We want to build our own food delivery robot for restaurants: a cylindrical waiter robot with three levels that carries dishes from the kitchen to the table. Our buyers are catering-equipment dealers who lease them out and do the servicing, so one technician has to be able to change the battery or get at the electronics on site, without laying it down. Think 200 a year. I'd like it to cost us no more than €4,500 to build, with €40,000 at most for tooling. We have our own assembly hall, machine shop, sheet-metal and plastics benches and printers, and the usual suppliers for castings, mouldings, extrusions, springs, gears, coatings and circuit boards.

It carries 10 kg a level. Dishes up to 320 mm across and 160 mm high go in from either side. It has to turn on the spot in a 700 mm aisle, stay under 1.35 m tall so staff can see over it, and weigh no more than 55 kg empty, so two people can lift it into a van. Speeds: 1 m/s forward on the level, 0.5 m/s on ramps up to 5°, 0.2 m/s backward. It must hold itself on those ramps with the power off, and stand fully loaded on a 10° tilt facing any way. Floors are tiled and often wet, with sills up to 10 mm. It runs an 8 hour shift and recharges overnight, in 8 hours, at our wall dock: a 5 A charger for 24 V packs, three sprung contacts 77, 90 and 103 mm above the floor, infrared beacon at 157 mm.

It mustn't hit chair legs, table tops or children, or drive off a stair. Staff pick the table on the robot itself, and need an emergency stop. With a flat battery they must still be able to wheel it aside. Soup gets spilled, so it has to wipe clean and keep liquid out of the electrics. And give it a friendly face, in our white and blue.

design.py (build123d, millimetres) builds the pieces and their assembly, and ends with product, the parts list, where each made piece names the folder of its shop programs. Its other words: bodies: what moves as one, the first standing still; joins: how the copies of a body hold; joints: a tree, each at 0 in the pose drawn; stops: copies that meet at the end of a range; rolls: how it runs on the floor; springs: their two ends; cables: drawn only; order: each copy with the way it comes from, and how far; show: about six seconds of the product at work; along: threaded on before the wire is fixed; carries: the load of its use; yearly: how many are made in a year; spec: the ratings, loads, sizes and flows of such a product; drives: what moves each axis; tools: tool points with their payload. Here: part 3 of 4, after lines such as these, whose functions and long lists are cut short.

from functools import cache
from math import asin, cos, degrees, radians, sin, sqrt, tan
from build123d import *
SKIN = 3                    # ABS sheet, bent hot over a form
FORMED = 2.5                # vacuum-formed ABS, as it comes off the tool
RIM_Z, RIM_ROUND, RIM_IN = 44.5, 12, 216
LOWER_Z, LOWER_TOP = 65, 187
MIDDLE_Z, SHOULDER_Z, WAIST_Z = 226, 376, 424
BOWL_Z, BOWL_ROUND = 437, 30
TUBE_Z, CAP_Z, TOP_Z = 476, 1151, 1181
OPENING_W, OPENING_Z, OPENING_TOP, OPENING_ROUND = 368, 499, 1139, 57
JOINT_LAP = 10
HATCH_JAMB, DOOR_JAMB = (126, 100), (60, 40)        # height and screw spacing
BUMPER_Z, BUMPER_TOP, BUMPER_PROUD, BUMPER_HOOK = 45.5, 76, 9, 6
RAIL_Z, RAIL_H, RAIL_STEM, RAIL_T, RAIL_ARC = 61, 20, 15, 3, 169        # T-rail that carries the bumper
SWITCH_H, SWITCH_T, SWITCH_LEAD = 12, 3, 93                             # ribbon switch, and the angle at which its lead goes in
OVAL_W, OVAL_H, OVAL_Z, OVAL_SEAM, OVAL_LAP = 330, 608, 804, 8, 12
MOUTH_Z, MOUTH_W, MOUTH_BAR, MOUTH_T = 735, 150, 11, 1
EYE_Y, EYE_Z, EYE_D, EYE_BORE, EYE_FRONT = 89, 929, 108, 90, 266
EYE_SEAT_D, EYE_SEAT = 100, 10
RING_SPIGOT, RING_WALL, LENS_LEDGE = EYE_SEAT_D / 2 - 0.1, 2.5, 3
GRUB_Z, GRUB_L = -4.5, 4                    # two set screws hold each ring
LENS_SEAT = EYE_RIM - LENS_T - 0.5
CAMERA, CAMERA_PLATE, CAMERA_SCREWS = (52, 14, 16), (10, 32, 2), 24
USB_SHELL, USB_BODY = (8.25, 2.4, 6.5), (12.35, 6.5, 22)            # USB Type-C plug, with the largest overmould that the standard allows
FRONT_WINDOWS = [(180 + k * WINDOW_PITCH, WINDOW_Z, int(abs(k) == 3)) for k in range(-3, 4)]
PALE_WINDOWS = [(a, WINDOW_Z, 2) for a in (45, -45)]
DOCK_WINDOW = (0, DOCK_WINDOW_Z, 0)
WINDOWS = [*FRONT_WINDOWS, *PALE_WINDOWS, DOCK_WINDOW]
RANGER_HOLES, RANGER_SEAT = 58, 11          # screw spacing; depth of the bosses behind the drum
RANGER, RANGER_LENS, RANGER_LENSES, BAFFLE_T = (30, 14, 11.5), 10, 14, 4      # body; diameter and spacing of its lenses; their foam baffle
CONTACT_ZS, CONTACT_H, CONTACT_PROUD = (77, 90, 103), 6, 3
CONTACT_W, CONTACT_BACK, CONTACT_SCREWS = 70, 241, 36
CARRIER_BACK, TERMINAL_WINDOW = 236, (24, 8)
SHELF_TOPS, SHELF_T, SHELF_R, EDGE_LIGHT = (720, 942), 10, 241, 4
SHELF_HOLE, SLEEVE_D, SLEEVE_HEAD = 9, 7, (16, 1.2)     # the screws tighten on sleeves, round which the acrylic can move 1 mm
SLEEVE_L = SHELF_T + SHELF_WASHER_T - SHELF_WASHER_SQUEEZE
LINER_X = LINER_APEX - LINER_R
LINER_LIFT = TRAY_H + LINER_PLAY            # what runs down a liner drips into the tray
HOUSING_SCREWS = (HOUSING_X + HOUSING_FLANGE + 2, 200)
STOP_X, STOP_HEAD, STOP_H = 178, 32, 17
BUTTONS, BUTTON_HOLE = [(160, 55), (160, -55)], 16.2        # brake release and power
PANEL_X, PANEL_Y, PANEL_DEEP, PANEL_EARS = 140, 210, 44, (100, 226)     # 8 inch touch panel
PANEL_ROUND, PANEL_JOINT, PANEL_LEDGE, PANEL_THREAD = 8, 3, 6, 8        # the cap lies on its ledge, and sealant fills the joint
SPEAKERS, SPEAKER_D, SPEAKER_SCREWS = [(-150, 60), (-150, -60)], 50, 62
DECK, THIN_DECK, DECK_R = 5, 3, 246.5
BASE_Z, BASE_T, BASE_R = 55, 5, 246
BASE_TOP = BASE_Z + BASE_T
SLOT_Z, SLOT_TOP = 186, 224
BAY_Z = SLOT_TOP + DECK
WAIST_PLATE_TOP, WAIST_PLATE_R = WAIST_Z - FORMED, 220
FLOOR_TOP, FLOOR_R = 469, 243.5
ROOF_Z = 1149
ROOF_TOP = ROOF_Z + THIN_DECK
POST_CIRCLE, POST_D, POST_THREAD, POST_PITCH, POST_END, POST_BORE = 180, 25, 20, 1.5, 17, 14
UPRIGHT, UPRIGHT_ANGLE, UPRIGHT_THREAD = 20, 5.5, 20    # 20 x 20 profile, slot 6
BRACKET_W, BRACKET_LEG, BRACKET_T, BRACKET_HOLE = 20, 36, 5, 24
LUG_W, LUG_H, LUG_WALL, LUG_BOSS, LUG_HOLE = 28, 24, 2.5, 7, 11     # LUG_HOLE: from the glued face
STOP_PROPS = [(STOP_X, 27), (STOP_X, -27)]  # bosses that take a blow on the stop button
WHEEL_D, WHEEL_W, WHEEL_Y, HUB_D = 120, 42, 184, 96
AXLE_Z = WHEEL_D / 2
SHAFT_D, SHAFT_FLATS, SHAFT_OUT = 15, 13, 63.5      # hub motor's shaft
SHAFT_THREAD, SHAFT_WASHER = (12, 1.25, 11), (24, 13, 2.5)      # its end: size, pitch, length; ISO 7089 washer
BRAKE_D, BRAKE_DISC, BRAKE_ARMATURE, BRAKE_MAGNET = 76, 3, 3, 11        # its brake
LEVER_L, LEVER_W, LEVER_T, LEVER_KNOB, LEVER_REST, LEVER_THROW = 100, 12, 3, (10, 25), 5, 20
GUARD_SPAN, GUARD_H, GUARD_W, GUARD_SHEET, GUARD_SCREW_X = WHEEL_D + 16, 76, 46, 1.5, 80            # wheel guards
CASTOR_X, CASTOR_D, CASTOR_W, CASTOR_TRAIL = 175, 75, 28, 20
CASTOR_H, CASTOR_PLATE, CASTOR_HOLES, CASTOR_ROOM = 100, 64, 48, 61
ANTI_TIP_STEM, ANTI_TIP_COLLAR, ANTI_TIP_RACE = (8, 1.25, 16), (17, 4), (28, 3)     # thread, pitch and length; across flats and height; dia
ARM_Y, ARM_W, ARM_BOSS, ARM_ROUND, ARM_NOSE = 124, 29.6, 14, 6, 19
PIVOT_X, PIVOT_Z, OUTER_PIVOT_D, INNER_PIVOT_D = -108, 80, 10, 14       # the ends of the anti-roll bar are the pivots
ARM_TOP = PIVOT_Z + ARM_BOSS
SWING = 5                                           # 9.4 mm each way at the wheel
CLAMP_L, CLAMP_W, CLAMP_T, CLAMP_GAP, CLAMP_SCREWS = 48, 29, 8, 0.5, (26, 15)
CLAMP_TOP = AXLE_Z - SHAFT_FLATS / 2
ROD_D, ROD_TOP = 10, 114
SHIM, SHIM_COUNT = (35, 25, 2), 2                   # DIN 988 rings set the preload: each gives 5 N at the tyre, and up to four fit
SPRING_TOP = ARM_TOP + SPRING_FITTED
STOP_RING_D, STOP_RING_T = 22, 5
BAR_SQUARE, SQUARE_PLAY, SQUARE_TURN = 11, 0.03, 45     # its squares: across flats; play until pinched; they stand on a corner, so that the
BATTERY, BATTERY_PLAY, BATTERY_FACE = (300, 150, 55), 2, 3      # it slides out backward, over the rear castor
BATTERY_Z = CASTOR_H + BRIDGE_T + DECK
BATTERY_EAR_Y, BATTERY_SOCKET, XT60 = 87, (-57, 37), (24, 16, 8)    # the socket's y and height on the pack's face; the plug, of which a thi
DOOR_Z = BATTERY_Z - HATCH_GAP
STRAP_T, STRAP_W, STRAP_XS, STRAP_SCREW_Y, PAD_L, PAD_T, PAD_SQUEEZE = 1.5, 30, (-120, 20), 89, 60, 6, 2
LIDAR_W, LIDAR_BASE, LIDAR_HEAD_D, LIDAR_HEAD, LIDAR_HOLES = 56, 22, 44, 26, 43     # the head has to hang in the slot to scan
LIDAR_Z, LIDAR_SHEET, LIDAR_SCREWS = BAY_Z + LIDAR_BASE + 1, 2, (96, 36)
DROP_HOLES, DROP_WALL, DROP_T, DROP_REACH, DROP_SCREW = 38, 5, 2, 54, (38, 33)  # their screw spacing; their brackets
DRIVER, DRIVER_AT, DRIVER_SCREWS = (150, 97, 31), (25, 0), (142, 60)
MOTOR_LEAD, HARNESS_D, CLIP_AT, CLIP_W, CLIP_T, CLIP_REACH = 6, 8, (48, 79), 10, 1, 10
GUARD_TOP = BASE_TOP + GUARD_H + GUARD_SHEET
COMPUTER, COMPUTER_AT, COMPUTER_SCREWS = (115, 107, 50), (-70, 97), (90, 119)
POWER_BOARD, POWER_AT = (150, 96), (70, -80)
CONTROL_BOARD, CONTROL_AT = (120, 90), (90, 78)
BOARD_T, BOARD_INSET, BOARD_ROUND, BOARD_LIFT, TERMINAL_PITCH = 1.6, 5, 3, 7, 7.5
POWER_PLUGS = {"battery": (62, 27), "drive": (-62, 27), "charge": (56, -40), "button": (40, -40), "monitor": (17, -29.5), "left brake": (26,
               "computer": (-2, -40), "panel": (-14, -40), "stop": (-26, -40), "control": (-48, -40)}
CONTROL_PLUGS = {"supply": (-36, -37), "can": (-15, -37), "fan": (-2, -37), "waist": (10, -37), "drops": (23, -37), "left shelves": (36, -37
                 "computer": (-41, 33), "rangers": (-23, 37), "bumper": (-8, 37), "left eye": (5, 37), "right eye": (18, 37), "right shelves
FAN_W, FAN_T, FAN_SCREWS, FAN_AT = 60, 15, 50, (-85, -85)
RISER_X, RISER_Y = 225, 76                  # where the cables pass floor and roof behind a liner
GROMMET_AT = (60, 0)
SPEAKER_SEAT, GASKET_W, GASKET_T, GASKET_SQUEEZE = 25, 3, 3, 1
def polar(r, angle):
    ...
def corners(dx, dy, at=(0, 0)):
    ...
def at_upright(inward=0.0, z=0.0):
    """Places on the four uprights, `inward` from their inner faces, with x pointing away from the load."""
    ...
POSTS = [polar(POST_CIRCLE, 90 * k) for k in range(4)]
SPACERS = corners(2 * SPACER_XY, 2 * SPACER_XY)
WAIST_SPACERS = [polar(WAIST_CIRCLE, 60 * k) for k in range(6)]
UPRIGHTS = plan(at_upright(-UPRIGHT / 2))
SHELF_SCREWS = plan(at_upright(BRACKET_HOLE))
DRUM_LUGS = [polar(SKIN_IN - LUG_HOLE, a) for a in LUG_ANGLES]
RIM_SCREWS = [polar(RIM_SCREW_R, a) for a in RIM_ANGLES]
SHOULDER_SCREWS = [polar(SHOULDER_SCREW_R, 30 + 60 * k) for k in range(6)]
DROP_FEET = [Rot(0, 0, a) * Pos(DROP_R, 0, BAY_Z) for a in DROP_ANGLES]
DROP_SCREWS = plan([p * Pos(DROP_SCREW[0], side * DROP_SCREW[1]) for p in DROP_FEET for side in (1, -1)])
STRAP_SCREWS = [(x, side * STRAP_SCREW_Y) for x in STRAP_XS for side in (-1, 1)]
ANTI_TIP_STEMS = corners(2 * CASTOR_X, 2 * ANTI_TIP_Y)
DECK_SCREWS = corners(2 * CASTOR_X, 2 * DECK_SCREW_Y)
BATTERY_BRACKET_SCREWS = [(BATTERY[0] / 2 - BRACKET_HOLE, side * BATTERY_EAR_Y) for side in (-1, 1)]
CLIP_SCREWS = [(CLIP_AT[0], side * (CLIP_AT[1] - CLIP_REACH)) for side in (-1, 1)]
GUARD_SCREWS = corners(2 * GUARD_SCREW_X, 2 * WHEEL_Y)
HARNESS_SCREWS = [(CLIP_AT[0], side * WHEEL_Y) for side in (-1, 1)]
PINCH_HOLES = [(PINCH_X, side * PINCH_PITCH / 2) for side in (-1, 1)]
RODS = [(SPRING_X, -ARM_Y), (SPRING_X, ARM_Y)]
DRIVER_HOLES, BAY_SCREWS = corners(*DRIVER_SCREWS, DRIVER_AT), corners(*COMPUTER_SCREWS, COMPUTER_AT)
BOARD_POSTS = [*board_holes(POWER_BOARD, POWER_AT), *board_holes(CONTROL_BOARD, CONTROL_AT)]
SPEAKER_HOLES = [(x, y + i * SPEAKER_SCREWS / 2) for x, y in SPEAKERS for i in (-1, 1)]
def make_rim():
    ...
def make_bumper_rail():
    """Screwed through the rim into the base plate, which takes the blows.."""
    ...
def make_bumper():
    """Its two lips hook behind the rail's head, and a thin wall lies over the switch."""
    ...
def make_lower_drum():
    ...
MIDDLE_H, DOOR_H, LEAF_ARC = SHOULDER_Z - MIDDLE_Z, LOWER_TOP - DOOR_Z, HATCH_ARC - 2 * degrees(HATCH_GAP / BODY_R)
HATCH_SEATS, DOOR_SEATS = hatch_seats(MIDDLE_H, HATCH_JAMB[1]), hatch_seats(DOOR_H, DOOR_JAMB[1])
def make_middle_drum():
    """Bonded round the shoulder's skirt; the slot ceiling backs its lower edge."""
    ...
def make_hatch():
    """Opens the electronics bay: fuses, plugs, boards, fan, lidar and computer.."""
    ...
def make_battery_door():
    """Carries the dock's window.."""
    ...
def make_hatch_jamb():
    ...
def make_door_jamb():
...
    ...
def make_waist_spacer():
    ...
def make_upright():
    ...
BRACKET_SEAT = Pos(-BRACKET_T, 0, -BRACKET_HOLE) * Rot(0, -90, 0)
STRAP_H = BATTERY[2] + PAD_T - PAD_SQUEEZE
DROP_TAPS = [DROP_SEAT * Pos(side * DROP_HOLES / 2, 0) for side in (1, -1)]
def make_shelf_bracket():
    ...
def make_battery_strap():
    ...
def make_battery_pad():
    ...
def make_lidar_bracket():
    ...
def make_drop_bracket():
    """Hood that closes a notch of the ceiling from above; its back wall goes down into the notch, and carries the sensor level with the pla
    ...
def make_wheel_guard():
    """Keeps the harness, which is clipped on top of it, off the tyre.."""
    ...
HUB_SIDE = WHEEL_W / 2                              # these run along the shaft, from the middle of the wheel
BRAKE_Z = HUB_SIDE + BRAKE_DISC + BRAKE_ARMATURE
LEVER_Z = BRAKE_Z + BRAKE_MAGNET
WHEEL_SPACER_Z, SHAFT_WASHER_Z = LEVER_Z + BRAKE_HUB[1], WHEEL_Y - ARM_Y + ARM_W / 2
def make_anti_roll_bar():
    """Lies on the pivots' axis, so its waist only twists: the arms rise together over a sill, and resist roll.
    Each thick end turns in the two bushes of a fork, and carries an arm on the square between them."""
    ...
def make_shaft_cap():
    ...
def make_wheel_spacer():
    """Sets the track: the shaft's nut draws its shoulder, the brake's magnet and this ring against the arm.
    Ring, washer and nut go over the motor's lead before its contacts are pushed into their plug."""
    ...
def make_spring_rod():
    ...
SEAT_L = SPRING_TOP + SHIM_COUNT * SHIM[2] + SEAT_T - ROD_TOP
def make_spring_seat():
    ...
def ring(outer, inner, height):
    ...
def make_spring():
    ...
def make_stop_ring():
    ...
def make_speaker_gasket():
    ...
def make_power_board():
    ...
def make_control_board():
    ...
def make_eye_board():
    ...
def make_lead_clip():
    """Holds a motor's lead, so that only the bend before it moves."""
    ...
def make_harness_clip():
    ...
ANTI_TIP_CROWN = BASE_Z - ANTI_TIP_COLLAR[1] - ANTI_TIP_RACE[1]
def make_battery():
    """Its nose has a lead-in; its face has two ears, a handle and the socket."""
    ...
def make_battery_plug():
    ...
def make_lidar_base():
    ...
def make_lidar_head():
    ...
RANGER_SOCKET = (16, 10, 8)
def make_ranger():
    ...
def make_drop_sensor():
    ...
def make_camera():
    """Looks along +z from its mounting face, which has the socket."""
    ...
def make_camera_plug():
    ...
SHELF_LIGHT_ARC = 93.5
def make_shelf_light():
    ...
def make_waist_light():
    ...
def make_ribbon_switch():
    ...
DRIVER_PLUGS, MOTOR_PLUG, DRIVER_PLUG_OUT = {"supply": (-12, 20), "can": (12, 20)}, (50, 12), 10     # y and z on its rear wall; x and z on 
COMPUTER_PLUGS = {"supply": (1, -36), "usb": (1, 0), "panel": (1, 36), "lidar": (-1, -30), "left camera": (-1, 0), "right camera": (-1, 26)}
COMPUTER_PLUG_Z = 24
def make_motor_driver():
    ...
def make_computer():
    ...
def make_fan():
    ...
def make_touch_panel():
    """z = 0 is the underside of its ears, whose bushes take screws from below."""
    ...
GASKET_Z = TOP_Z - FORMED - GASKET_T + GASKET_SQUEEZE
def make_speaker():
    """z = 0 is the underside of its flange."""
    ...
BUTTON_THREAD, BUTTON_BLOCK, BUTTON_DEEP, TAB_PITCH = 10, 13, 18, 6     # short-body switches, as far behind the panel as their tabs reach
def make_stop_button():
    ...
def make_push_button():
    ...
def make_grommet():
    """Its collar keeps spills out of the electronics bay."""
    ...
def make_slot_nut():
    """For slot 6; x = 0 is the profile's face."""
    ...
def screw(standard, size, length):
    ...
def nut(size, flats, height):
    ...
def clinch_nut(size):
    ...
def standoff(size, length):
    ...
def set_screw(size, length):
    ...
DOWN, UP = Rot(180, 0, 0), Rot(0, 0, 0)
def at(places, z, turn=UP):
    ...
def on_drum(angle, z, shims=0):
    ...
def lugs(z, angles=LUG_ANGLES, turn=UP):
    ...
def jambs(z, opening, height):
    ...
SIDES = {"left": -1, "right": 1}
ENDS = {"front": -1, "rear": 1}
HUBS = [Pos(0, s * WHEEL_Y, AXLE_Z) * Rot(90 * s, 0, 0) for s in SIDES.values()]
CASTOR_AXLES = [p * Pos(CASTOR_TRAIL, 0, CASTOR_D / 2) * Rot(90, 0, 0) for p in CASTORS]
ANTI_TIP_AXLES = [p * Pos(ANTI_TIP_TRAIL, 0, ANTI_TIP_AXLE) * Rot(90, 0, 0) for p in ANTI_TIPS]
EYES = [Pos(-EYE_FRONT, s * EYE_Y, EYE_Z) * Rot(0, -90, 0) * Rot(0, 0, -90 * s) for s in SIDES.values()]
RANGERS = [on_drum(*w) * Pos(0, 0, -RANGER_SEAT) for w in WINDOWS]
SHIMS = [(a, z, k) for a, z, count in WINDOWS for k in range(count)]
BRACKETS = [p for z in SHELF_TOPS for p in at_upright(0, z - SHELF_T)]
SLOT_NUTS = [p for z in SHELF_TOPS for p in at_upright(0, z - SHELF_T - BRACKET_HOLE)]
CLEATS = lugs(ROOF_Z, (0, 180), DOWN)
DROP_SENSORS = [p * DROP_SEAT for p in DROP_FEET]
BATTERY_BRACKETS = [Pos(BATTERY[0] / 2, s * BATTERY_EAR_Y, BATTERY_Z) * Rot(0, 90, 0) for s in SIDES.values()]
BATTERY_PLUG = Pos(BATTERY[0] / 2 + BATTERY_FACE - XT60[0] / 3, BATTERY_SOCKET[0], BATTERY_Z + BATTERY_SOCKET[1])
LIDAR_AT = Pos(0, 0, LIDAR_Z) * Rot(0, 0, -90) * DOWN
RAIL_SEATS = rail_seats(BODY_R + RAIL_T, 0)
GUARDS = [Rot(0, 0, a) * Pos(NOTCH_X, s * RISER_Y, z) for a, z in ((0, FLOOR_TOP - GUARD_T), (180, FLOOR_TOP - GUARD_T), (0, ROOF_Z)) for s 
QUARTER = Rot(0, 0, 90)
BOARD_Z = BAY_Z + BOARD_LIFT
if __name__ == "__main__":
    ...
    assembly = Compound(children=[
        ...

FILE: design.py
        *[p * Pos(0, 0, WHEEL_SPACER_Z) * make_wheel_spacer() for p in HUBS],  # Wheel spacer
        *[p * Pos(0, 0, SHAFT_WASHER_Z) * ring(*SHAFT_WASHER) for p in HUBS],  # Shaft washer
        *[p * Pos(0, 0, SHAFT_WASHER_Z + SHAFT_WASHER[2]) * nut(SHAFT_THREAD[0], 18, 6) for p in HUBS],  # Shaft nut
        *[Pos(0, s * ARM_Y, CLAMP_TOP - CLAMP_T) * make_shaft_cap() for s in SIDES.values()],  # Shaft cap
        *[p * screw("ISO10642", 5, 20) for s in SIDES.values() for p in at(corners(*CLAMP_SCREWS, (0, s * ARM_Y)), CLAMP_TOP - CLAMP_T, DOWN)],  # Clamp screw
        Pos(PIVOT_X, 0, PIVOT_Z) * Rot(90, 0, SQUARE_TURN) * make_anti_roll_bar(),  # Anti-roll bar-1
        *[Pos(0, s * ARM_Y) * p * screw("ISO4762", 5, 25) for s in SIDES.values() for p in at(PINCH_HOLES, ARM_TOP)],  # Pinch screw
        *[p * make_spring_rod() for p in at(RODS, BASE_TOP)],  # Spring rod
        *[p * screw("ISO7380", 6, 16) for p in at(RODS, BASE_Z, DOWN)],  # Rod screw
        *[p * make_stop_ring() for z in (BASE_TOP, ROD_TOP - STOP_RING_T) for p in at(RODS, z)],  # Stop ring
        *[p * make_spring() for p in at(RODS, ARM_TOP)],  # Spring
        *[p * ring(*SHIM) for k in range(SHIM_COUNT) for p in at(RODS, SPRING_TOP + k * SHIM[2])],  # Spring shim
        *[p * make_spring_seat() for p in at(RODS, ROD_TOP)],  # Spring seat
        *[p * screw("ISO4762", 6, 55) for p in at(RODS, ROD_TOP + SEAT_L)],  # Seat screw
        *[Pos(0, s * WHEEL_Y, BASE_TOP) * make_wheel_guard() for s in SIDES.values()],  # Wheel guard
        *[p * clinch_nut(4) for p in at(HARNESS_SCREWS, GUARD_TOP - GUARD_SHEET, DOWN)],  # Guard nut
        *[p * screw("ISO7380", 4, 6) for p in at(GUARD_SCREWS, BASE_TOP + GUARD_SHEET)],  # Guard screw

        Pos(*DRIVER_AT, BASE_TOP) * make_motor_driver(),  # Motor driver-1
        *[p * screw("ISO4762", 4, 8) for p in at(DRIVER_HOLES, BASE_TOP + 3)],  # Driver screw
        *[Pos(*xy, BASE_TOP) * Rot(0, 0, 90 - 90 * s) * make_lead_clip() for xy, s in zip(CLIP_SCREWS, SIDES.values())],  # Lead clip
        *[Pos(*xy, GUARD_TOP) * Rot(0, 0, 90 - 90 * s) * make_harness_clip() for xy, s in zip(HARNESS_SCREWS, SIDES.values())],  # Harness clip
        *[p * screw("ISO7380", 4, 6) for p in (*at(CLIP_SCREWS, BASE_TOP + 2 * CLIP_T), *at(HARNESS_SCREWS, GUARD_TOP + 2 * CLIP_T))],  # Clip screw
        Pos(0, 0, BATTERY_Z - DECK) * make_battery_deck(),  # Battery deck-1
        *[p * screw("ISO10642", 5, 10) for p in (*at(DECK_SCREWS, BATTERY_Z), *at(BATTERY_BRACKET_SCREWS, BATTERY_Z + BRACKET_T))],  # Deck screw
        *[p * make_shelf_bracket() for p in BATTERY_BRACKETS],  # Battery bracket
        *[Pos(x, 0, BATTERY_Z) * QUARTER * make_battery_strap() for x in STRAP_XS],  # Battery strap
        Pos(STRAP_XS[0], 0, BATTERY_Z + STRAP_H) * QUARTER * make_battery_pad(),  # Battery pad-1
        *[p * screw("ISO7380", 4, 6) for p in at(STRAP_SCREWS, BATTERY_Z + STRAP_T)],  # Strap screw
        Pos(0, 0, BATTERY_Z) * make_battery(),  # Battery-1
        *[p * Pos(-BRACKET_HOLE, 0, BATTERY_FACE) * screw("ISO4762", 4, 8) for p in BATTERY_BRACKETS],  # Battery screw
        BATTERY_PLUG * make_battery_plug(),  # Battery plug-1
        *[p * make_lower_spacer() for p in at(SPACERS, BASE_TOP)],  # Lower spacer
        *[p * screw("ISO7380", 6, 16) for p in at(SPACERS, BASE_Z, DOWN)],  # Base screw

        Pos(0, 0, LOWER_Z) * make_lower_drum(),  # Lower drum-1
        *[p * make_lug() for p in lugs(BASE_TOP)],  # Lug
        *[p * screw("ISO4762", 4, 12) for p in at(DRUM_LUGS, BASE_TOP + LUG_BOSS)],  # Lug screw
        *[p * make_door_jamb() for p in jambs(DOOR_Z, DOOR_H, DOOR_JAMB[0])],  # Door jamb
        Pos(0, 0, DOOR_Z) * make_battery_door(),  # Battery door-1
        *[Pos(0, 0, DOOR_Z) * p * screw("ISO10642", 3, 6) for p in DOOR_SEATS],  # Door screw
        *[Rot(0, 0, a) * Pos(-k * SKIN, 0, z) * make_window_shim() for a, z, k in SHIMS],  # Window shim
        *[on_drum(*w) * make_sensor_window() for w in (*FRONT_WINDOWS, DOCK_WINDOW)],  # Sensor window
        *[on_drum(*w) * make_sensor_window() for w in PALE_WINDOWS],  # Pale window
        *[p * make_ranger() for p in RANGERS[:-1]],  # Ranger
        *[p * Pos(0, 0, RANGER[2]) * make_baffle() for p in RANGERS[:-1]],  # Baffle
        RANGERS[-1] * make_ranger(),  # Dock receiver-1
        *[p * Pos(i * RANGER_HOLES / 2, 0, -2) * DOWN * screw("TAPPING", 2.2, 6.5) for p in RANGERS for i in (-1, 1)],  # Ranger screw
        Pos(0, 0, CONTACT_ZS[1]) * make_contact_carrier(),  # Contact carrier-1
        *[Pos(0, 0, z - CONTACT_H / 2) * make_contact() for z in CONTACT_ZS],  # Charging contact
        *[Pos(CARRIER_BACK, i * CONTACT_SCREWS / 2, z) * Rot(0, -90, 0) * screw("ISO7045", 3, 10) for z in CONTACT_ZS for i in (-1, 1)],  # Contact screw
        *[Pos(CONTACT_BACK, 0, z) * Rot(0, -90, 0) * screw("ISO7045", 3, 6) for z in CONTACT_ZS],  # Terminal screw
        Pos(0, 0, RIM_Z) * make_rim(),  # Rim-1
        *[p * screw("ISO7380", 4, 10) for p in at(RIM_SCREWS, RIM_Z, DOWN)],  # Rim screw
        Pos(0, 0, RAIL_Z) * make_bumper_rail(),  # Bumper rail-1
        *[p * screw("ISO10642", 3, 12) for p in RAIL_SEATS],  # Rail screw
        Pos(0, 0, RAIL_Z - SWITCH_H / 2) * Rot(0, 0, 180) * make_ribbon_switch(),  # Bumper switch-1
        Pos(0, 0, BUMPER_Z) * QUARTER * make_bumper(),  # Bumper-1

        Pos(0, 0, SLOT_Z - DECK) * make_slot_floor(),  # Slot floor-1
        *[p * screw("ISO10642", 6, 20) for p in at(SPACERS, SLOT_Z)],  # Slot floor screw
        *[p * make_post() for p in at(POSTS, SLOT_Z + POST_H / 2)],  # Post
        *[p * nut(POST_THREAD, 30, 10) for p in (*at(POSTS, SLOT_Z - DECK, DOWN), *at(POSTS, BAY_Z))],  # Post nut

        Pos(0, 0, SLOT_TOP) * make_slot_ceiling(),  # Slot ceiling-1
        *[p * standoff(3, DECK + BOARD_LIFT) for p in at(BOARD_POSTS, SLOT_TOP)],  # Board standoff
        *[p * make_bay_spacer() for p in at(SPACERS, BAY_Z)],  # Bay spacer
        *[p * screw("ISO10642", 6, 20) for p in at(SPACERS, SLOT_TOP, DOWN)],  # Ceiling screw
        Pos(0, 0, BAY_Z) * make_lidar_bracket(),  # Lidar bracket-1
        *[p * screw("ISO7380", 4, 6) for p in at(corners(*LIDAR_SCREWS), BAY_Z + LIDAR_SHEET)],  # Lidar bracket screw
        LIDAR_AT * make_lidar_base(),  # Lidar base-1
        LIDAR_AT * Pos(0, 0, LIDAR_BASE) * make_lidar_head(),  # Lidar head-1
        *[p * screw("ISO7380", 3, 8) for p in at(corners(LIDAR_HOLES, LIDAR_HOLES), LIDAR_Z + LIDAR_SHEET)],  # Lidar screw
        *[p * make_drop_bracket() for p in DROP_FEET],  # Drop bracket
        *[p * screw("ISO7380", 4, 8) for p in at(DROP_SCREWS, BAY_Z + 2 * DROP_T)],  # Drop bracket screw
        *[p * make_drop_sensor() for p in DROP_SENSORS],  # Drop sensor
        *[p * seat * Pos(0, 0, -2) * DOWN * screw("TAPPING", 2.2, 6.5) for p in DROP_FEET for seat in DROP_TAPS],  # Drop sensor screw
        Pos(*COMPUTER_AT, BAY_Z) * make_computer(),  # Navigation computer-1
        *[p * screw("ISO4762", 4, 8) for p in at(BAY_SCREWS, BAY_Z + 3)],  # Bay screw
        Pos(*POWER_AT, BOARD_Z) * make_power_board(),  # Power board-1
        Pos(*CONTROL_AT, BOARD_Z) * make_control_board(),  # Control board-1
        *[p * screw("ISO7380", 3, 8) for p in at(BOARD_POSTS, BOARD_Z + BOARD_T)],  # Board screw
        Pos(*FAN_AT, BAY_Z) * make_fan(),  # Fan-1
        *[p * screw("ISO7380", 4, 20) for p in at(corners(FAN_SCREWS, FAN_SCREWS, FAN_AT), BAY_Z + FAN_T)],  # Fan screw
        Pos(0, 0, MIDDLE_Z) * make_middle_drum(),  # Middle drum-1
        *[p * make_hatch_jamb() for p in jambs(MIDDLE_Z, MIDDLE_H, HATCH_JAMB[0])],  # Hatch jamb
        Pos(0, 0, MIDDLE_Z) * make_hatch(),  # Hatch-1
        *[Pos(0, 0, MIDDLE_Z) * p * screw("ISO10642", 3, 6) for p in HATCH_SEATS],  # Hatch screw

        Pos(0, 0, WAIST_PLATE_TOP - THIN_DECK) * make_waist_plate(),  # Waist plate-1
        *[p * clinch_nut(4) for p in at(SHOULDER_SCREWS, WAIST_PLATE_TOP - THIN_DECK, DOWN)],  # Shoulder nut
        Pos(*GROMMET_AT, WAIST_PLATE_TOP - THIN_DECK) * make_grommet(),  # Grommet-1
        *[p * make_waist_spacer() for p in at(WAIST_SPACERS, WAIST_PLATE_TOP)],  # Waist spacer
        *[p * screw("ISO7380", 6, 16) for p in at(WAIST_SPACERS, WAIST_PLATE_TOP - THIN_DECK, DOWN)],  # Waist spacer screw
        *[p * screw("ISO7380", 6, 16) for p in at(SPACERS, WAIST_PLATE_TOP)],  # Waist plate screw
        Pos(0, 0, SHOULDER_Z) * make_shoulder(),  # Shoulder-1
        *[p * screw("ISO7380", 4, 8) for p in at(SHOULDER_SCREWS, WAIST_Z)],  # Shoulder screw
        Pos(0, 0, WAIST_Z) * Rot(0, 0, 195) * make_waist_light(),  # Waist light-1
        Pos(0, 0, WAIST_Z) * make_waist_diffuser(),  # Waist diffuser-1

        Pos(0, 0, BOWL_Z) * make_bowl(),  # Bowl-1
        Pos(0, 0, TUBE_Z - JOINT_LAP) * make_joint_strip(),  # Joint strip-1
        Pos(0, 0, TUBE_Z) * make_tube(),  # Tube-1
        *[p * make_tube_cleat() for p in CLEATS],  # Tube cleat
        *[Pos(0, 0, OPENING_TOP) * Rot(0, 0, 90 * s) * make_header() for s in SIDES.values()],  # Header
        Pos(0, 0, OVAL_Z) * make_face_frame(),  # Face frame-1
        Pos(0, 0, OVAL_Z) * make_face_panel(),  # Face panel-1
        Pos(0, 0, MOUTH_Z) * make_mouth(),  # Mouth-1
        CAMERAS[0] * make_camera_mount(),  # Camera mount-1
        CAMERAS[1] * make_right_camera_mount(),  # Right camera mount-1
        *[p * make_camera() for p in CAMERAS],  # Depth camera
        *[p * Pos(0, i * CAMERA_SCREWS / 2, CAMERA_PLATE[2]) * screw("TAPPING", 2.2, 6.5) for p in CAMERAS for i in (-1, 1)],  # Camera screw
        *[p * make_camera_plug() for p in CAMERAS],  # Camera plug
        *[p * make_camera_hood() for p in HOODS],  # Camera hood
        *[p * make_camera_baffle() for p in HOODS],  # Camera baffle
        *[p * make_eye_barrel() for p in EYES],  # Eye barrel
        *[p * Pos(0, 0, -EYE_SEAT) * make_eye_board() for p in EYES],  # Eye board
        *[p * make_eye_ring() for p in EYES],  # Eye ring
        *[p * Pos(0, 0, LENS_SEAT) * make_eye_lens() for p in EYES],  # Eye lens
        *[p * seat * Pos(0, 0, RING_SPIGOT + GRUB_L - EYE_D / 2) * set_screw(3, GRUB_L) for p in EYES for seat in GRUB_SEATS],  # Ring screw

        *[p * seat * Pos(0, 0, -SKIN - 0.03) * DOWN * screw("ISO7380", 4, 10) for p in EYES for seat in eye_screw_seats()],  # Eye screw

        Pos(0, 0, FLOOR_TOP - DECK) * make_floor_plate(),  # Floor plate-1
        *[p * make_riser_guard() for p in GUARDS],  # Riser guard
        *[p * screw("ISO10642", 6, 20) for p in at(WAIST_SPACERS, FLOOR_TOP)],  # Floor plate screw
        *[p * make_upright() for p in at_upright(-UPRIGHT / 2, FLOOR_TOP)],  # Upright
        *[p * screw("ISO7380", 5, 20) for p in (*at(UPRIGHTS, FLOOR_TOP - DECK, DOWN), *at(UPRIGHTS, ROOF_TOP))],  # Upright screw
        *[p * make_slot_nut() for p in SLOT_NUTS],  # Slot nut
        Pos(0, 0, FLOOR_TOP) * make_tray(),  # Tray-1
        *[Pos(0, 0, TUBE_Z + JOINT_LAP) * Rot(0, 0, 90 * s) * make_tray_seal() for s in SIDES.values()],  # Tray seal
        Pos(0, 0, FLOOR_TOP + FORMED) * make_mat(),  # Mat-1
        *[Rot(0, 0, a) * Pos(LINER_X, 0, FLOOR_TOP + LINER_LIFT) * make_liner() for a in (0, 180)],  # Liner
        *[p * make_shelf_bracket() for p in BRACKETS],  # Shelf bracket
        *[p * BRACKET_SEAT * screw("ISO10642", 5, 10) for p in BRACKETS],  # Bracket screw
        *[Pos(0, 0, z - SHELF_T) * make_shelf() for z in SHELF_TOPS],  # Shelf
        *[Pos(0, 0, z - SHELF_T) * Rot(0, 0, 90 * s) * make_shelf_light() for z in SHELF_TOPS for s in SIDES.values()],  # Shelf light
        *[p * make_shelf_washer() for z in SHELF_TOPS for p in at(SHELF_SCREWS, z)],  # Shelf washer
        *[p * make_shelf_sleeve() for z in SHELF_TOPS for p in at(SHELF_SCREWS, z - SHELF_T)],  # Shelf sleeve
        *[p * screw("ISO7380", 4, 16) for z in SHELF_TOPS for p in at(SHELF_SCREWS, z - SHELF_T + SLEEVE_L + SLEEVE_HEAD[1])],  # Shelf screw

        Pos(0, 0, ROOF_Z) * make_roof_plate(),  # Roof plate-1
        *[p * DOWN * Pos(0, 0, THIN_DECK) * screw("ISO7380", 4, 10) for p in CLEATS],  # Tube screw
        *[p * screw("TAPPING", 3.5, 9.5) for p in at(ROOF_SCREWS, ROOF_TOP)],  # Header screw
        Pos(0, 0, ROOF_TOP) * make_touch_panel(),  # Touch panel-1
        *[p * screw("ISO7380", 4, 10) for p in at(corners(*PANEL_EARS), ROOF_Z, DOWN)],  # Panel screw
        *[p * standoff(3, SPEAKER_SEAT) for p in at(SPEAKER_HOLES, ROOF_Z)],  # Speaker standoff
        *[p * make_speaker() for p in at(SPEAKERS, ROOF_Z + SPEAKER_SEAT, QUARTER)],  # Speaker
        *[p * make_speaker_gasket() for p in at(SPEAKERS, GASKET_Z)],  # Speaker gasket
        *[p * screw("ISO7380", 3, 8) for p in at(SPEAKER_HOLES, ROOF_Z + SPEAKER_SEAT + 2)],  # Speaker screw
        Pos(0, 0, CAP_Z) * make_cap(),  # Cap-1
        Pos(0, 0, TOP_Z) * make_panel_seal(),  # Panel seal-1
        *[p * make_cap_boss() for p in at(corners(*HOUSING_SCREWS) + STOP_PROPS, ROOF_TOP)],  # Cap boss
        Pos(STOP_X, 0, TOP_Z) * make_stop_button(),  # Stop button-1
        Pos(STOP_X, 0, TOP_Z - FORMED) * DOWN * nut(22, 27, 5),  # Stop button nut-1
        Pos(*BUTTONS[0], TOP_Z) * make_push_button(),  # Release button-1
        Pos(*BUTTONS[1], TOP_Z) * make_push_button(),  # Push button-1
        *[p * nut(16, 19, 3) for p in at(BUTTONS, TOP_Z - FORMED, DOWN)],  # Push button nut
        Pos(0, 0, ROOF_Z) * make_roof_housing(),  # Roof housing-1
        *[p * screw("ISO7380", 4, 12) for p in at(corners(*HOUSING_SCREWS), ROOF_Z - FORMED, DOWN)],  # Housing screw
    ])


# ---------------------------------------------------------------- the product

def copies(name, first, last=None):
    """Name-1 to Name-first, or Name-first to Name-last."""
    return [f"{name}-{k}" for k in (range(first, last + 1) if last else range(1, first + 1))]


def share(name, each, k):
    """The k-th lot of `each` copies."""
    return copies(name, k * each + 1, (k + 1) * each)


def made(name, material, finish, folder=None, **words):
    return {name: {"folder": folder or name.lower().replace(" ", "_"), "material": material, "finish": finish, **words}}


def bought(name, what, finish=None, grams=None, **words):
    return {name: {"bought": what, **({"finish": finish} if finish else {}), **({"grams": grams} if grams else {}), **words}}


def thread(male, d, pitch, start, end):
    return {"male": male, "d": d, "pitch": pitch, "from": list(start), "to": list(end)}


WHITE, BLUE, GLOW = "#f4f5f7 paint", "#4f8fe8 paint", "#19dcfa plastic"     # opal parts and lamps have their colour when lit
DARK, GRAPHITE, BLACK_STEEL = "#2b2a2e plastic", "#55565a paint", "blackened steel"
SHEET_AL, BAR_AL, STEEL = "aluminium 5052-H32", "aluminium 6061-T6", "mild steel S235"
HUB_MOTOR = "hub servo motor 120 mm, 24 V 150 W, 4.5 N m, IP65, with spring-applied brake 3 N m 24 V 5 W, its hand release lever and contact, 4096-count encoder, thermistor and two 6002 bearings"
CASTOR = "swivel castor 75 mm, polyurethane tread, 600 N"
ANTI_TIP = "low swivel castor 40 mm, 52 high, stem M8 x 16, polyamide wheel, 1000 N"
LIDAR = "lidar on its own brushless motor, 360 degrees, 12 m, 10 Hz, 5 V 1.5 W"

PIECES = {
    **made("Base plate", STEEL, "black paint"), **made("Castor bridge", STEEL, "zinc steel"),
    **made("Pivot fork", BAR_AL, "aluminium"), **made("Arm", BAR_AL, "aluminium"), **made("Shaft cap", "structural steel S355", BLACK_STEEL),
    **made("Spring rod", "free-cutting steel 11SMnPb30", "zinc steel"), **made("Spring seat", BAR_AL, "aluminium"),
    **made("Spring", "spring steel", BLACK_STEEL), **made("Stop ring", "rubber NR", "black rubber"), **made("Anti-roll bar", "alloy steel 42CrMo4", BLACK_STEEL, folder="anti_roll_bar"),
    **made("Battery deck", SHEET_AL, "aluminium"), **made("Battery bracket", STEEL, "#2b2a2e paint", folder="shelf_bracket"),
    **made("Battery strap", "steel DC01", "zinc steel"), **made("Battery pad", "foam", "black rubber"), **made("Battery door", "ABS", WHITE), **made("Door jamb", SHEET_AL, "aluminium"),
    **made("Lower spacer", BAR_AL, "aluminium"), **made("Bay spacer", BAR_AL, "aluminium"), **made("Waist spacer", BAR_AL, "aluminium"),
    **made("Lower drum", "ABS", WHITE), **made("Middle drum", "ABS", WHITE), **made("Lug", "ABS", DARK),
    **made("Hatch", "ABS", WHITE), **made("Hatch jamb", SHEET_AL, "aluminium"), **made("Tube cleat", SHEET_AL, "aluminium"), **made("Header", "ABS", DARK),
    **made("Riser guard", "rubber EPDM", "black rubber"), **made("Baffle", "foam", "black rubber"), **made("Speaker gasket", "foam", "black rubber"),
    **made("Sensor window", "PC", "#4a4a4e plastic"), **made("Pale window", "PC", "#c9cacc plastic", folder="sensor_window"), **made("Window shim", "ABS", DARK),
    **made("Contact carrier", "PA12", DARK), **made("Charging contact", "brass C260", "nickel"),
    **made("Rim", "ABS", BLUE), **made("Bumper", "rubber EPDM", "#4f8fe8 plastic"), **made("Bumper rail", "aluminium 6063-T6", "aluminium"),
    **made("Drop bracket", "PA12", DARK), **made("Camera mount", "PA12", DARK), **made("Right camera mount", "PA12", DARK),
    **made("Camera hood", "PA12", "black paint"), **made("Camera baffle", "foam", "black rubber"),
    **made("Wheel spacer", "free-cutting steel 11SMnPb30", "zinc steel"), **made("Wheel guard", SHEET_AL, "aluminium"),
    **made("Shelf sleeve", "stainless steel 304", "stainless steel"), **made("Shelf washer", "silicone", "#3c3c40 plastic"),
    **made("Slot floor", SHEET_AL, GRAPHITE), **made("Slot ceiling", SHEET_AL, "#2b2a2e paint"), **made("Lidar bracket", SHEET_AL, "aluminium"),
    **made("Post", "free-cutting steel 11SMnPb30", BLACK_STEEL, threads=[thread(True, POST_THREAD, POST_PITCH, (0, 0, s * (POST_H / 2 + POST_END)), (0, 0, s * (POST_H / 2 + POST_RELIEF[1]))) for s in (1, -1)]),
    **made("Power board", "FR4", "green plastic"), **made("Control board", "FR4", "green plastic"), **made("Eye board", "FR4", "black plastic"),
    **made("Waist plate", SHEET_AL, "aluminium"), **made("Shoulder", "ABS", BLUE), **made("Waist diffuser", "acrylic", GLOW),
    **made("Bowl", "ABS", WHITE, inside="#2b2a2e paint"), **made("Joint strip", "ABS", DARK), **made("Tube", "ABS", WHITE, inside="#2b2a2e paint"),
    **made("Face frame", "ABS", "#b4b5b8 plastic"), **made("Face panel", "ABS", WHITE), **made("Mouth", "ABS", "#4f8fe8 plastic"),
    **made("Eye barrel", BAR_AL, "aluminium"), **made("Eye ring", "acrylic", GLOW), **made("Eye lens", "acrylic", "#47323f plastic"),
    **made("Floor plate", SHEET_AL, "#2b2a2e paint"), **made("Upright", "aluminium 6063-T6", "aluminium"), **made("Liner", "ABS", DARK),
    **made("Tray", "ABS", DARK), **made("Mat", "silicone", "#3c3c40 plastic"), **made("Shelf bracket", STEEL, "#2b2a2e paint"), **made("Shelf", "acrylic", "clear"),
    **made("Roof plate", SHEET_AL, "#2b2a2e paint"), **made("Roof housing", "ABS", "#8a888c plastic"), **made("Cap", "ABS", BLUE), **made("Cap boss", BAR_AL, "aluminium"),

    **bought("Hub stator", HUB_MOTOR, "steel", 770, threads=[thread(True, *SHAFT_THREAD[:2], (0, 0, HUB_SIDE + SHAFT_OUT), (0, 0, HUB_SIDE + SHAFT_OUT - SHAFT_THREAD[2]))]),
    **bought("Hub rotor", HUB_MOTOR, "#5c5c60 paint", 620), **bought("Hub cover", HUB_MOTOR, "#2b2a2e paint", 80),
    **bought("Hub bearing inner ring", HUB_MOTOR, "steel", 10), **bought("Hub bearing outer ring", HUB_MOTOR, "steel", 20),
    **bought("Hub trim", HUB_MOTOR, "aluminium", 7), **bought("Tyre", HUB_MOTOR, "black rubber", 180),
    **bought("Brake magnet", HUB_MOTOR, BLACK_STEEL, 330), **bought("Brake armature", HUB_MOTOR, BLACK_STEEL, 90), **bought("Brake disc", HUB_MOTOR, BLACK_STEEL, 35),
    **bought("Brake lever", HUB_MOTOR, BLACK_STEEL, 60), **bought("Spring shim", "shim ring DIN 988, 25 x 35 x 2", "steel", 7), **bought("Harness clip", "nylon P-clip for an 8 mm bundle", "black plastic", 1),
    **bought("Lead clip", "nylon P-clip for a 6 mm lead", "black plastic", 1),
    **bought("Castor plate", CASTOR, "zinc steel", 150), **bought("Castor fork", CASTOR, BLACK_STEEL, 140),
    **bought("Castor wheel", CASTOR, "#c9cacc plastic", 60), **bought("Castor tyre", CASTOR, "black rubber", 55),
    **bought("Bush", "flanged polymer bush ISO 3547, 10 x 12 x 10", "#d8d2b0 plastic", 1, material="acetal (POM)"),
    **bought("Inner bush", "flanged polymer bush ISO 3547, 14 x 16 x 10", "#d8d2b0 plastic", 1, material="acetal (POM)"),
    **bought("Anti-tip castor stem", ANTI_TIP, BLACK_STEEL, 30, threads=[thread(True, *ANTI_TIP_STEM[:2], (0, 0, BASE_Z + ANTI_TIP_STEM[2]), (0, 0, BASE_Z))]),
    **bought("Anti-tip castor fork", ANTI_TIP, BLACK_STEEL, 30), **bought("Anti-tip castor wheel", ANTI_TIP, "black plastic", 25),
    **bought("Battery", "slide-in lithium-ion battery pack 24 V 30 Ah with protection board, 40 A fuse, thermistor and XT60 socket", "#1f4f9e plastic", 4500),
    **bought("Battery plug", "XT60 cable plug with hood, 30 A", "#e8c020 plastic", 8),
    **bought("Lidar base", LIDAR, "black plastic", 70, threads=[thread(False, 3, 0.5, (x, y, 0), (x, y, 8)) for x, y in corners(LIDAR_HOLES, LIDAR_HOLES)]),
    **bought("Lidar head", LIDAR, "black plastic", 40),
    **bought("Ranger", "infrared time-of-flight ranger, 2 m, RS-485, 5 V 0.2 W", "black plastic", 9),
    **bought("Drop sensor", "infrared time-of-flight ranger, 4 degree beam, 8 m, 100 Hz, RS-485, 5 V 0.35 W", "black plastic", 9),
    **bought("Depth camera", "time-of-flight depth camera, 940 nm, 100 x 75 degrees, 4 m, USB-C, 5 V 2 W", "black plastic", 20),
    **bought("Camera plug", "USB-C plug, moulded on its lead", "black plastic", 3),
    **bought("Dock receiver", "infrared dock beacon receiver, RS-485, 5 V 0.1 W", "black plastic", 9),
    **bought("Bumper switch", "ribbon switch 12 x 3, normally open, 24 V, with 8.2 kilohm end resistor", "black rubber", 40),
    **bought("Motor driver", "dual hub servo driver 24 V, 2 x 15 A, 30 A peak, CAN", "black paint", 520),
    **bought("Navigation computer", "fanless navigation computer 24 V 15 W with gyroscope", "#3c3c40 paint", 800),
    **bought("Fan", "fan 60 x 15, 24 V 1.5 W", "black plastic", 35),
    **bought("Touch panel", "Android touch panel 8 inch, front IP65, 24 V 10 W, with microphone, amplifier, Wi-Fi and 4G", "black plastic", 850,
             threads=[thread(False, 4, 0.7, (x, y, 0), (x, y, PANEL_THREAD)) for x, y in corners(*PANEL_EARS)]),
    **bought("Speaker", "speaker 50 mm, 4 ohm 3 W, splash-proof cone", "black plastic", 45),
    **bought("Waist light", "side-emitting LED strip 3 x 10, cyan, 24 V 6 W", GLOW, 50),
    **bought("Shelf light", "LED neon strip 4 x 10 in opal silicone, cyan, 24 V 2 W", GLOW, 20),
    **bought("Stop button", "short-body emergency stop button 22 mm, 18 mm behind the panel, latching, normally closed, IP65, 24 V 3 A", "#c0281e plastic", 25,
             threads=[thread(True, 22, 1, (0, 0, -2), (0, 0, -BUTTON_THREAD))]),
    **bought("Stop button nut", "panel nut M22 x 1", "black plastic", 3, threads=[thread(False, 22, 1, (0, 0, 0), (0, 0, 5))]),
    **bought("Push button", "short-body push button switch 16 mm, momentary, IP65, 24 V 2 A", "stainless steel", 14, threads=[thread(True, 16, 1, (0, 0, 0), (0, 0, -BUTTON_THREAD))]),
    **bought("Release button", "short-body push button switch 16 mm, momentary, IP65, 24 V 2 A", "stainless steel", 14, threads=[thread(True, 16, 1, (0, 0, 0), (0, 0, -BUTTON_THREAD))]),
    **bought("Push button nut", "panel nut M16 x 1", "stainless steel", 3, threads=[thread(False, 16, 1, (0, 0, 0), (0, 0, 3))]),
    **bought("Tray seal", "food-grade polyurethane sealant", "black rubber", 6, material="rubber"), **bought("Panel seal", "food-grade polyurethane sealant", "black rubber", 6, material="rubber"),
    **bought("Grommet", "rubber grommet for a 30 mm hole", "black rubber", 3, material="rubber"),
    **bought("Slot nut", "spring-ball T-slot nut M5, slot 6", "zinc steel", 3, threads=[thread(False, 5, 0.8, (0.5, 0, 0), (5, 0, 0))]),
}
# Screws that go into metal, and the nuts of posts and shafts, are bought with a locking patch, which their names leave out
STANDARD = {
    "ISO4762 M4x8": ["Bay screw", "Driver screw", "Battery screw"], "ISO4762 M4x12": ["Lug screw"], "ISO4762 M5x16": ["Fork screw"], "ISO4762 M5x25": ["Pinch screw"], "ISO4762 M6x55": ["Seat screw"],
    "ISO7380 M3x8": ["Lidar screw", "Board screw", "Speaker screw"], "ISO7380 M4x6": ["Lidar bracket screw", "Strap screw", "Clip screw", "Guard screw"],
    "ISO7380 M4x8": ["Shoulder screw", "Drop bracket screw"], "ISO7380 M4x10": ["Rim screw", "Eye screw", "Tube screw", "Panel screw"],
    "ISO7380 M4x12": ["Housing screw"], "ISO7380 M4x16": ["Shelf screw"], "ISO7380 M4x20": ["Fan screw"],
    "ISO7380 M5x10": ["Bridge screw"], "ISO7380 M5x20": ["Upright screw"],
    "ISO7380 M6x12": ["Castor screw"], "ISO7380 M6x16": ["Rod screw", "Base screw", "Waist spacer screw", "Waist plate screw"],
    "ISO10642 M3x6": ["Hatch screw", "Door screw"], "ISO10642 M3x12": ["Rail screw"], "ISO10642 M5x10": ["Bracket screw", "Deck screw"],
    "ISO10642 M5x20": ["Clamp screw"], "ISO10642 M6x20": ["Slot floor screw", "Ceiling screw", "Floor plate screw"],
    "ISO7045 M3x6": ["Terminal screw"], "ISO7045 M3x10": ["Contact screw"], "TAPPING 2.2x6.5": ["Ranger screw", "Camera screw", "Drop sensor screw"], "TAPPING 3.5x9.5": ["Header screw"],
    "ISO7040 M8": ["Stem nut"], "ISO4035 M20x1.5": ["Post nut"], "CLINCH M4": ["Shoulder nut", "Guard nut"], "CLINCH M6": ["Castor nut"], "ISO4026 M3x4": ["Ring screw"],
    "STANDOFF M3x12": ["Board standoff"], "STANDOFF M3x25": ["Speaker standoff"], "STANDOFF M4x13": ["Rim standoff"], "ISO4035 M12x1.25": ["Shaft nut"], "ISO7089 M12": ["Shaft washer"],
}
BLACK_SCREWS = ("Slot floor screw", "Ceiling screw", "Rim screw", "Fork screw", "Base screw", "Rod screw", "Clamp screw", "Shelf screw", "Housing screw")
for size, names in STANDARD.items():
    for name in names:
        PIECES |= bought(name, size, BLACK_STEEL if name in BLACK_SCREWS else WHITE if name in ("Hatch screw", "Door screw") else None)

WINDOW_COPIES = [*copies("Sensor window", 7), *copies("Pale window", 2), "Sensor window-8"]
CAMERA_MOUNTS = ["Camera mount-1", "Right camera mount-1"]
RANGER_COPIES = [*copies("Ranger", 9), "Dock receiver-1"]
WINDOW_STACKS = [[f"Window shim-{k + 1}" for k, shim in enumerate(SHIMS) if shim[0] == w[0]] + [name] for w, name in zip(WINDOWS, WINDOW_COPIES)]
WINDOW_HOSTS = ["Battery door-1" if w == DOCK_WINDOW else "Lower drum-1" for w in WINDOWS]


def joined(how, parts, to):
    """Each of the parts to one copy, or to its own of a list."""
    return [[part, to if isinstance(to, str) else to[k * len(to) // len(parts)], how] for k, part in enumerate(parts)]


# ABS is solvent-bonded to ABS; aluminium, acrylic, polycarbonate and nylon take methacrylate adhesive, and rubber contact adhesive.
JOINS = [
    *joined("press", copies("Rim standoff", 6), "Base plate-1"), *joined("press", copies("Castor nut", 8), copies("Castor bridge", 2)),
    *joined("press", copies("Bush", 2), copies("Pivot fork", 2)), *joined("press", copies("Inner bush", 2), copies("Pivot fork", 2)),
    *joined("press", copies("Stop ring", 4), copies("Spring rod", 2) * 2),
    *joined("press", copies("Board standoff", 8), "Slot ceiling-1"), *joined("press", copies("Shoulder nut", 6), "Waist plate-1"),
    *joined("press", copies("Speaker standoff", 4), "Roof plate-1"), *joined("press", copies("Guard nut", 2), copies("Wheel guard", 2)),
    *joined("press", copies("Camera plug", 2), copies("Depth camera", 2)),
    ["Battery plug-1", "Battery-1", "press"], ["Grommet-1", "Waist plate-1", "snap"], ["Bumper-1", "Bumper rail-1", "snap"],
    *joined("glue", copies("Riser guard", 6), ["Floor plate-1", "Floor plate-1", "Roof plate-1"]),
    ["Battery pad-1", "Battery strap-1", "glue"], *joined("glue", copies("Baffle", 9), copies("Ranger", 9)), *joined("glue", copies("Speaker gasket", 2), copies("Speaker", 2)),
    *joined("glue", [*copies("Lug", 6), "Contact carrier-1", *copies("Door jamb", 2)], "Lower drum-1"), ["Bumper switch-1", "Bumper rail-1", "glue"],
    *[[inner, outer, "glue"] for host, stack in zip(WINDOW_HOSTS, WINDOW_STACKS) for outer, inner in zip([host, *stack], stack)],
    *joined("glue", copies("Hatch jamb", 2), "Middle drum-1"), *joined("glue", ["Middle drum-1", "Waist light-1", "Waist diffuser-1"], "Shoulder-1"),
    *joined("glue", ["Joint strip-1", "Face frame-1", "Bowl-1", *copies("Tube cleat", 2), *copies("Header", 2)], "Tube-1"), ["Joint strip-1", "Bowl-1", "glue"],
    *joined("glue", ["Face frame-1", "Mouth-1", *CAMERA_MOUNTS], "Face panel-1"),
    *joined("glue", copies("Camera hood", 2), copies("Depth camera", 2)), *joined("glue", copies("Camera baffle", 2), copies("Camera hood", 2)),
    *joined("glue", ["Cap-1", "Touch panel-1"], "Panel seal-1"),
    *joined("glue", copies("Tray seal", 2), "Tube-1"), *joined("glue", copies("Tray seal", 2), "Tray-1"),
    *joined("glue", copies("Eye lens", 2), copies("Eye ring", 2)),
    *joined("glue", copies("Shelf light", 4), copies("Shelf", 2)), *joined("glue", copies("Cap boss", 6), "Cap-1"), ["Mat-1", "Tray-1", "rests"],
]

BODIES, JOINTS, STOPS, SPRINGS, DRIVES = {"frame": ["Base plate-1"]}, [], [], [], []
HUB_FIXED = [[*(f"{name}-{k + 1}" for name in ("Hub stator", "Brake magnet", "Brake armature")), *share("Hub bearing inner ring", 2, k)] for k in range(2)]
HUB_TURNING = [[*(f"{name}-{k + 1}" for name in ("Hub rotor", "Hub cover", "Hub trim", "Tyre", "Brake disc")), *share("Hub bearing outer ring", 2, k)] for k in range(2)]
for k, (side, s) in enumerate(SIDES.items()):
    n = k + 1
    BODIES[f"{side} arm"] = [f"Arm-{n}", f"Shaft cap-{n}", f"Wheel spacer-{n}", f"Shaft washer-{n}", f"Shaft nut-{n}", *share("Pinch screw", 2, k), *share("Clamp screw", 4, k), *HUB_FIXED[k]]
    BODIES[f"{side} lever"] = [f"Brake lever-{n}"]
    BODIES[f"{side} wheel"] = HUB_TURNING[k]
    JOINTS += [{"name": f"{side} suspension", "type": "hinge", "on": "frame", "moves": f"{side} arm", "at": [PIVOT_X, s * ARM_Y, PIVOT_Z], "axis": [0, 1, 0], "range": [-SWING, SWING]},
               {"name": f"{side} drive", "type": "hinge", "on": f"{side} arm", "moves": f"{side} wheel", "at": [0, s * WHEEL_Y, AXLE_Z], "axis": [0, -1, 0]},
               {"name": f"{side} brake release", "type": "hinge", "on": f"{side} arm", "moves": f"{side} lever", "at": [0, s * (WHEEL_Y - LEVER_Z - LEVER_T / 2), AXLE_Z], "axis": [0, 1, 0],
                "range": [0, LEVER_THROW], "holds_by": [f"Brake lever-{n}", f"Brake magnet-{n}"]}]
    STOPS += [{"joint": f"{side} suspension", "at": SWING, "between": [f"Arm-{n}", f"Stop ring-{n}"]},
              {"joint": f"{side} suspension", "at": -SWING, "between": [f"Arm-{n}", f"Stop ring-{n + 2}"]}]
    SPRINGS += [{"copy": f"Spring-{n}", "from": ["frame", [*RODS[k], SPRING_TOP]], "to": [f"{side} arm", [*RODS[k], ARM_TOP]]}]
    DRIVES += [{"joint": f"{side} drive", "by": [f"Hub stator-{n}", f"Hub rotor-{n}"], "rated": 4.5, "peak": 13, "speed": 960, "brake": True}]   # direct drive, 160 rpm, 1 m/s
SPRINGS += [{"copy": "Anti-roll bar-1", "from": ["left arm", [PIVOT_X, -ARM_Y, PIVOT_Z]], "to": ["right arm", [PIVOT_X, ARM_Y, PIVOT_Z]]}]
for k, (end, e) in enumerate(ENDS.items()):
    BODIES[f"{end} fork"] = [f"Castor fork-{k + 1}"]
    BODIES[f"{end} castor"] = [f"Castor wheel-{k + 1}", f"Castor tyre-{k + 1}"]
    JOINTS += [{"name": f"{end} swivel", "type": "hinge", "on": "frame", "moves": f"{end} fork", "at": [e * CASTOR_X, 0, CASTOR_H - 12], "axis": [0, 0, 1]},
               {"name": f"{end} castor wheel", "type": "hinge", "on": f"{end} fork", "moves": f"{end} castor", "at": list(CASTOR_AXLES[k].position), "axis": [0, -1, 0]}]
for k, name in enumerate(f"{end} {side} anti-tip" for end in ENDS for side in SIDES):
    BODIES[f"{name} fork"] = [f"Anti-tip castor fork-{k + 1}"]
    BODIES[f"{name} castor"] = [f"Anti-tip castor wheel-{k + 1}"]
    JOINTS += [{"name": f"{name} swivel", "type": "hinge", "on": "frame", "moves": f"{name} fork", "at": [*ANTI_TIP_STEMS[k], ANTI_TIP_CROWN - 1.5], "axis": [0, 0, 1]},
               {"name": f"{name} castor wheel", "type": "hinge", "on": f"{name} fork", "moves": f"{name} castor", "at": list(ANTI_TIP_AXLES[k].position), "axis": [0, -1, 0]}]
BODIES["lidar head"] = ["Lidar head-1"]
JOINTS += [{"name": "lidar scan", "type": "hinge", "on": "frame", "moves": "lidar head", "at": [0, 0, LIDAR_Z - LIDAR_BASE - 3], "axis": [0, 0, 1]}]
DRIVES += [{"joint": "lidar scan", "by": ["Lidar base-1", "Lidar head-1"], "rated": 0.005, "peak": 0.015, "speed": 3600, "brake": False}]


def lead(d, colour, *points, first="frame"):
    """A cable through corner points, bent at a little over three diameters; its first point lies on the body `first`."""
    points = [Vector(p) for p in points]
    ways = [(b - a).normalized() for a, b in zip(points, points[1:])]
    through = [(points[0], ways[0])]
    for corner, before, after in zip(points[1:], ways, ways[1:]):
        back = 3.4 * d * tan(radians(before.get_angle(after)) / 2)
        through += [(corner - before * back, before), (corner + after * back, after)]
    through.append((points[-1], ways[-1]))
    return {"d": d, "finish": f"{colour} rubber", "through": [["frame" if k else first, [round(v, 2) for v in p], [round(v, 3) for v in way]] for k, (p, way) in enumerate(through)]}


def pair(d, colours, *points, first="frame", poles=(None, None), side_by_side=(1, 1, 1)):
    """Two wires side by side along the same corner points. `poles`: at either end, where the first wire's terminal lies from the middle."""
    points = [Vector(p) for p in points]
    apart = [Vector(side_by_side) * 0.4 * d] * len(points)
    for end, inner, pole in ((0, 1, poles[0]), (-1, -2, poles[1])):
        way = (points[inner] - points[end]).normalized()
        apart[end] = Vector(pole) if pole else apart[end] - way * apart[end].dot(way)
    return [lead(d, colour, *(p + step * side for p, step in zip(points, apart)), first=first) for colour, side in zip(colours, (1, -1))]


def rise(xy, start, end):
    return (*xy, start), (*xy, end)


def shifted(xy, dx, dy):
    return xy[0] + dx, xy[1] + dy


def to_power(plug, lane, dx=0):
    return rise(shifted(shifted(POWER_AT, *POWER_PLUGS[plug]), dx, 0), lane, BOARD_Z + BOARD_T)


def to_control(plug, lane):
    return rise(shifted(CONTROL_AT, *CONTROL_PLUGS[plug]), lane, BOARD_Z + BOARD_T)


def over_wheel(side, riser, start, dy=0, dz=0):
    """Up beside the battery, round the spring and through the clip on a wheel guard; dy and dz are the wire's place in the clip."""
    return *rise(riser, start, HARNESS_Z + dz), *((CLIP_AT[0] + dx, side * (WHEEL_Y + CLIP_REACH) + dy, HARNESS_Z + dz) for dx in (35, -15))


def from_driver(plug, side, dz=0):
    """From the driver's rear wall, out under the battery deck, and over the wheel toward a side post."""
    (y, z), x = DRIVER_PLUGS[plug], DRIVER_AT[0] + DRIVER[0] / 2 - 10 + DRIVER_PLUG_OUT
    return (x, y, BASE_TOP + z), (x + 16, y, BASE_TOP + z), *over_wheel(side, (x + 16, side * 130), BASE_TOP + z, dz=dz)


def to_computer(plug, lane):
    (way, y), z = COMPUTER_PLUGS[plug], BAY_Z + COMPUTER_PLUG_Z
    x, y = shifted(COMPUTER_AT, way * (COMPUTER[0] / 2 + 2), y)
    return *rise((x + way * 16, y), lane, z), (x, y, z)


def up_post(post, dx, dy, start, lane):
    return rise(shifted(POSTS[post], dx, dy), start, lane)


def up_waist(slot, lane, y, x=RISER_X - 2, under=FLOOR_TOP - 16):
    """From a lane in the bay, through the grommet and under the floor, to the foot of a riser."""
    return *rise(shifted(GROMMET_AT, *polar(8, 30 * slot)), lane, under), (x, y, under)


def light_end(x, y, z):
    """From behind a liner, between shelf and face frame, to the end of a shelf light; x and y are signs."""
    return [(x * u, y * v, z) for u, v in (polar(SHELF_R + 1.5, angle) for angle in (39, 90 - SHELF_LIGHT_ARC / 2))]


def button_leads(plug, lane, slot, at_xy, y, under=FLOOR_TOP - 16, board=to_power):
    z = TOP_Z - BUTTON_DEEP + 2
    return pair(1.6, SWITCHED, *board(plug, lane)[::-1], *up_waist(slot, lane, y, under=under), (RISER_X - 2, y, z), (at_xy[0] + 20, at_xy[1], z), (at_xy[0] + 1.4, at_xy[1], z),
                poles=(None, (0, TAB_PITCH / 2, 0)))


def bus_link(a, b):
    ends = [(p * Pos(way * RANGER_SOCKET[0] / 2, 0, -6), p.x_axis.direction) for p, way in ((a, 1), (b, -1))]
    return {"d": 3, "finish": "grey rubber", "through": [["frame", [round(v, 2) for v in p.position], [round(v, 3) for v in way]] for p, way in ends]}


def behind(ranger, far=0, across=0):
    return tuple((ranger * Pos(across, 0, -2 - RANGER_SOCKET[2] - far)).position)


def from_drop(k, lane, socket):
    end, corner = (behind(DROP_SENSORS[k], far, socket * RANGER_SOCKET[0] / 4) for far in (0, 10))
    return end, corner, (*corner[:2], lane)


def to_camera(k, side):
    """Up a front riser to the plug, which stands through the face."""
    socket, corner = ((CAMERAS[k] * Pos(0, 0, -back)).position for back in (USB_BODY[2], USB_BODY[2] + 19))
    return (3 - RISER_X, side * (RISER_Y - 4), EYE_Z - 150), tuple(corner), tuple(socket)


PLUG_X, PLUG_Y, PLUG_Z = (BATTERY_PLUG * Pos(XT60[0], 0)).position

PANEL_PLUG_Z, POLE, BRAKE_Y = ROOF_TOP + 12, (0, TERMINAL_PITCH / 2, 0), WHEEL_Y - BRAKE_Z - BRAKE_MAGNET / 2
HARNESS_Z = GUARD_TOP + CLIP_T + HARNESS_D / 2
SUPPLY, SWITCHED = ("red", "black"), ("yellow", "grey")
LIGHT_Z = [z - SHELF_T / 2 for z in SHELF_TOPS]
RING = [RANGERS[k] for k in (9, 7, 0, 1, 2, 3, 4, 5, 6, 8)]     # the rangers in their order round the drum

# Rails
#   24 V (21 to 29.4), 25 A: battery, XT60 plug, 4 mm2 pair up the left post, power board fuse F1. Its minus is bonded to the frame at one screw of that board.
#   24 V drive: relays K3 and K2 in series, 2.5 mm2 pair down the left post to the driver, which is set to draw 20 A at most. The hub motors (6 A rated, 18 A peak)
#     plug into it with their own leads, which also carry encoder and thermistor. K3 closes first, and charges the driver through 22 ohm across K2.
#     The control board reads this rail, so it finds either relay welded before it starts.
#   24 V brakes, 0.4 A: fuse F2 and relays K5 and K4 in series, whose coils are in parallel with K3's and K2's; a pair down each side post. Nothing bridges them.
#     Without current the springs apply the brakes. The control board reads the rail behind each contact over the monitor lead, and closes them one by one
#     before every trip: with a welded relay, a shorted lead or a loose plug it doesn't start.
#   Release: the button is only an input of the control board, which lifts the brakes through the stop chain for a new press at standstill, 30 s at most.
#     Without power, staff pull down the lever of each brake; its contact, on a second pair, then holds the stop chain open.
#   Stop: the closed contacts of both levers and of the button feed the coils of K2 to K5, and two latches on the control board switch their returns. A lever, the button,
#     the bumper, a broken bumper lead or the controller's watchdog clears both latches, whatever the program does; only "resume" on the touch panel sets them again.
#   24 V switched, 5 A: fuse F2 and relay K1; to computer and touch panel (both take 9 to 36 V), and over a 2 A fuse to the control board.
#     The power button closes K1, which then holds itself. The control board reads the button: after a press of 3 s, or at 5% of the charge, it stops the robot,
#     has computer and panel shut down, and only then opens K1 over the monitor lead. A reset of the controller leaves K1 closed.
#   24 V charge, 5 A: upper and lower rear strip, fuse F3 and two blocking diodes; the middle strip senses the dock.
#   5 V, 1 A: converter on the control board, for the rangers, drop sensors and dock receiver on one RS-485 bus. Lidar and depth cameras take 5 V from the computer's USB.
#   Control board: CAN to the driver, USB to the computer, the bumper's input, and outputs for fan, waist, shelves and eyes, pulsed down to 24 V.
#     CAN, RS-485 and USB have a TVS array at each plug. Bumper and release button have XA plugs, the 24 V outputs XH.
#   The touch panel talks to the computer by Ethernet, and drives the speakers.
# What passes a post has ferrules, ring lugs or an XH or XA plug of four ways at most on that end, and goes through its bore ready made.
# A cable of several cores is one lead, and small plugs and ties are left out
CABLES = [
    *pair(4.5, SUPPLY, (PLUG_X, PLUG_Y, PLUG_Z), *((x, y, PLUG_Z) for x, y in ((PLUG_X + 26, PLUG_Y), (PLUG_X + 26, -112), (115, -112), (80, -165))),
          *up_post(3, 1.6, 1.6, PLUG_Z, 277), (8, -100, 277), *to_power("battery", 277), poles=(POLE, POLE), side_by_side=(-1, 1, 1)),
    *pair(3.5, SUPPLY, *from_driver("supply", -1), *up_post(3, -1.6, -1.6, HARNESS_Z, 298), *to_power("drive", 298), poles=(POLE, POLE), side_by_side=(-1, 1, 1)),
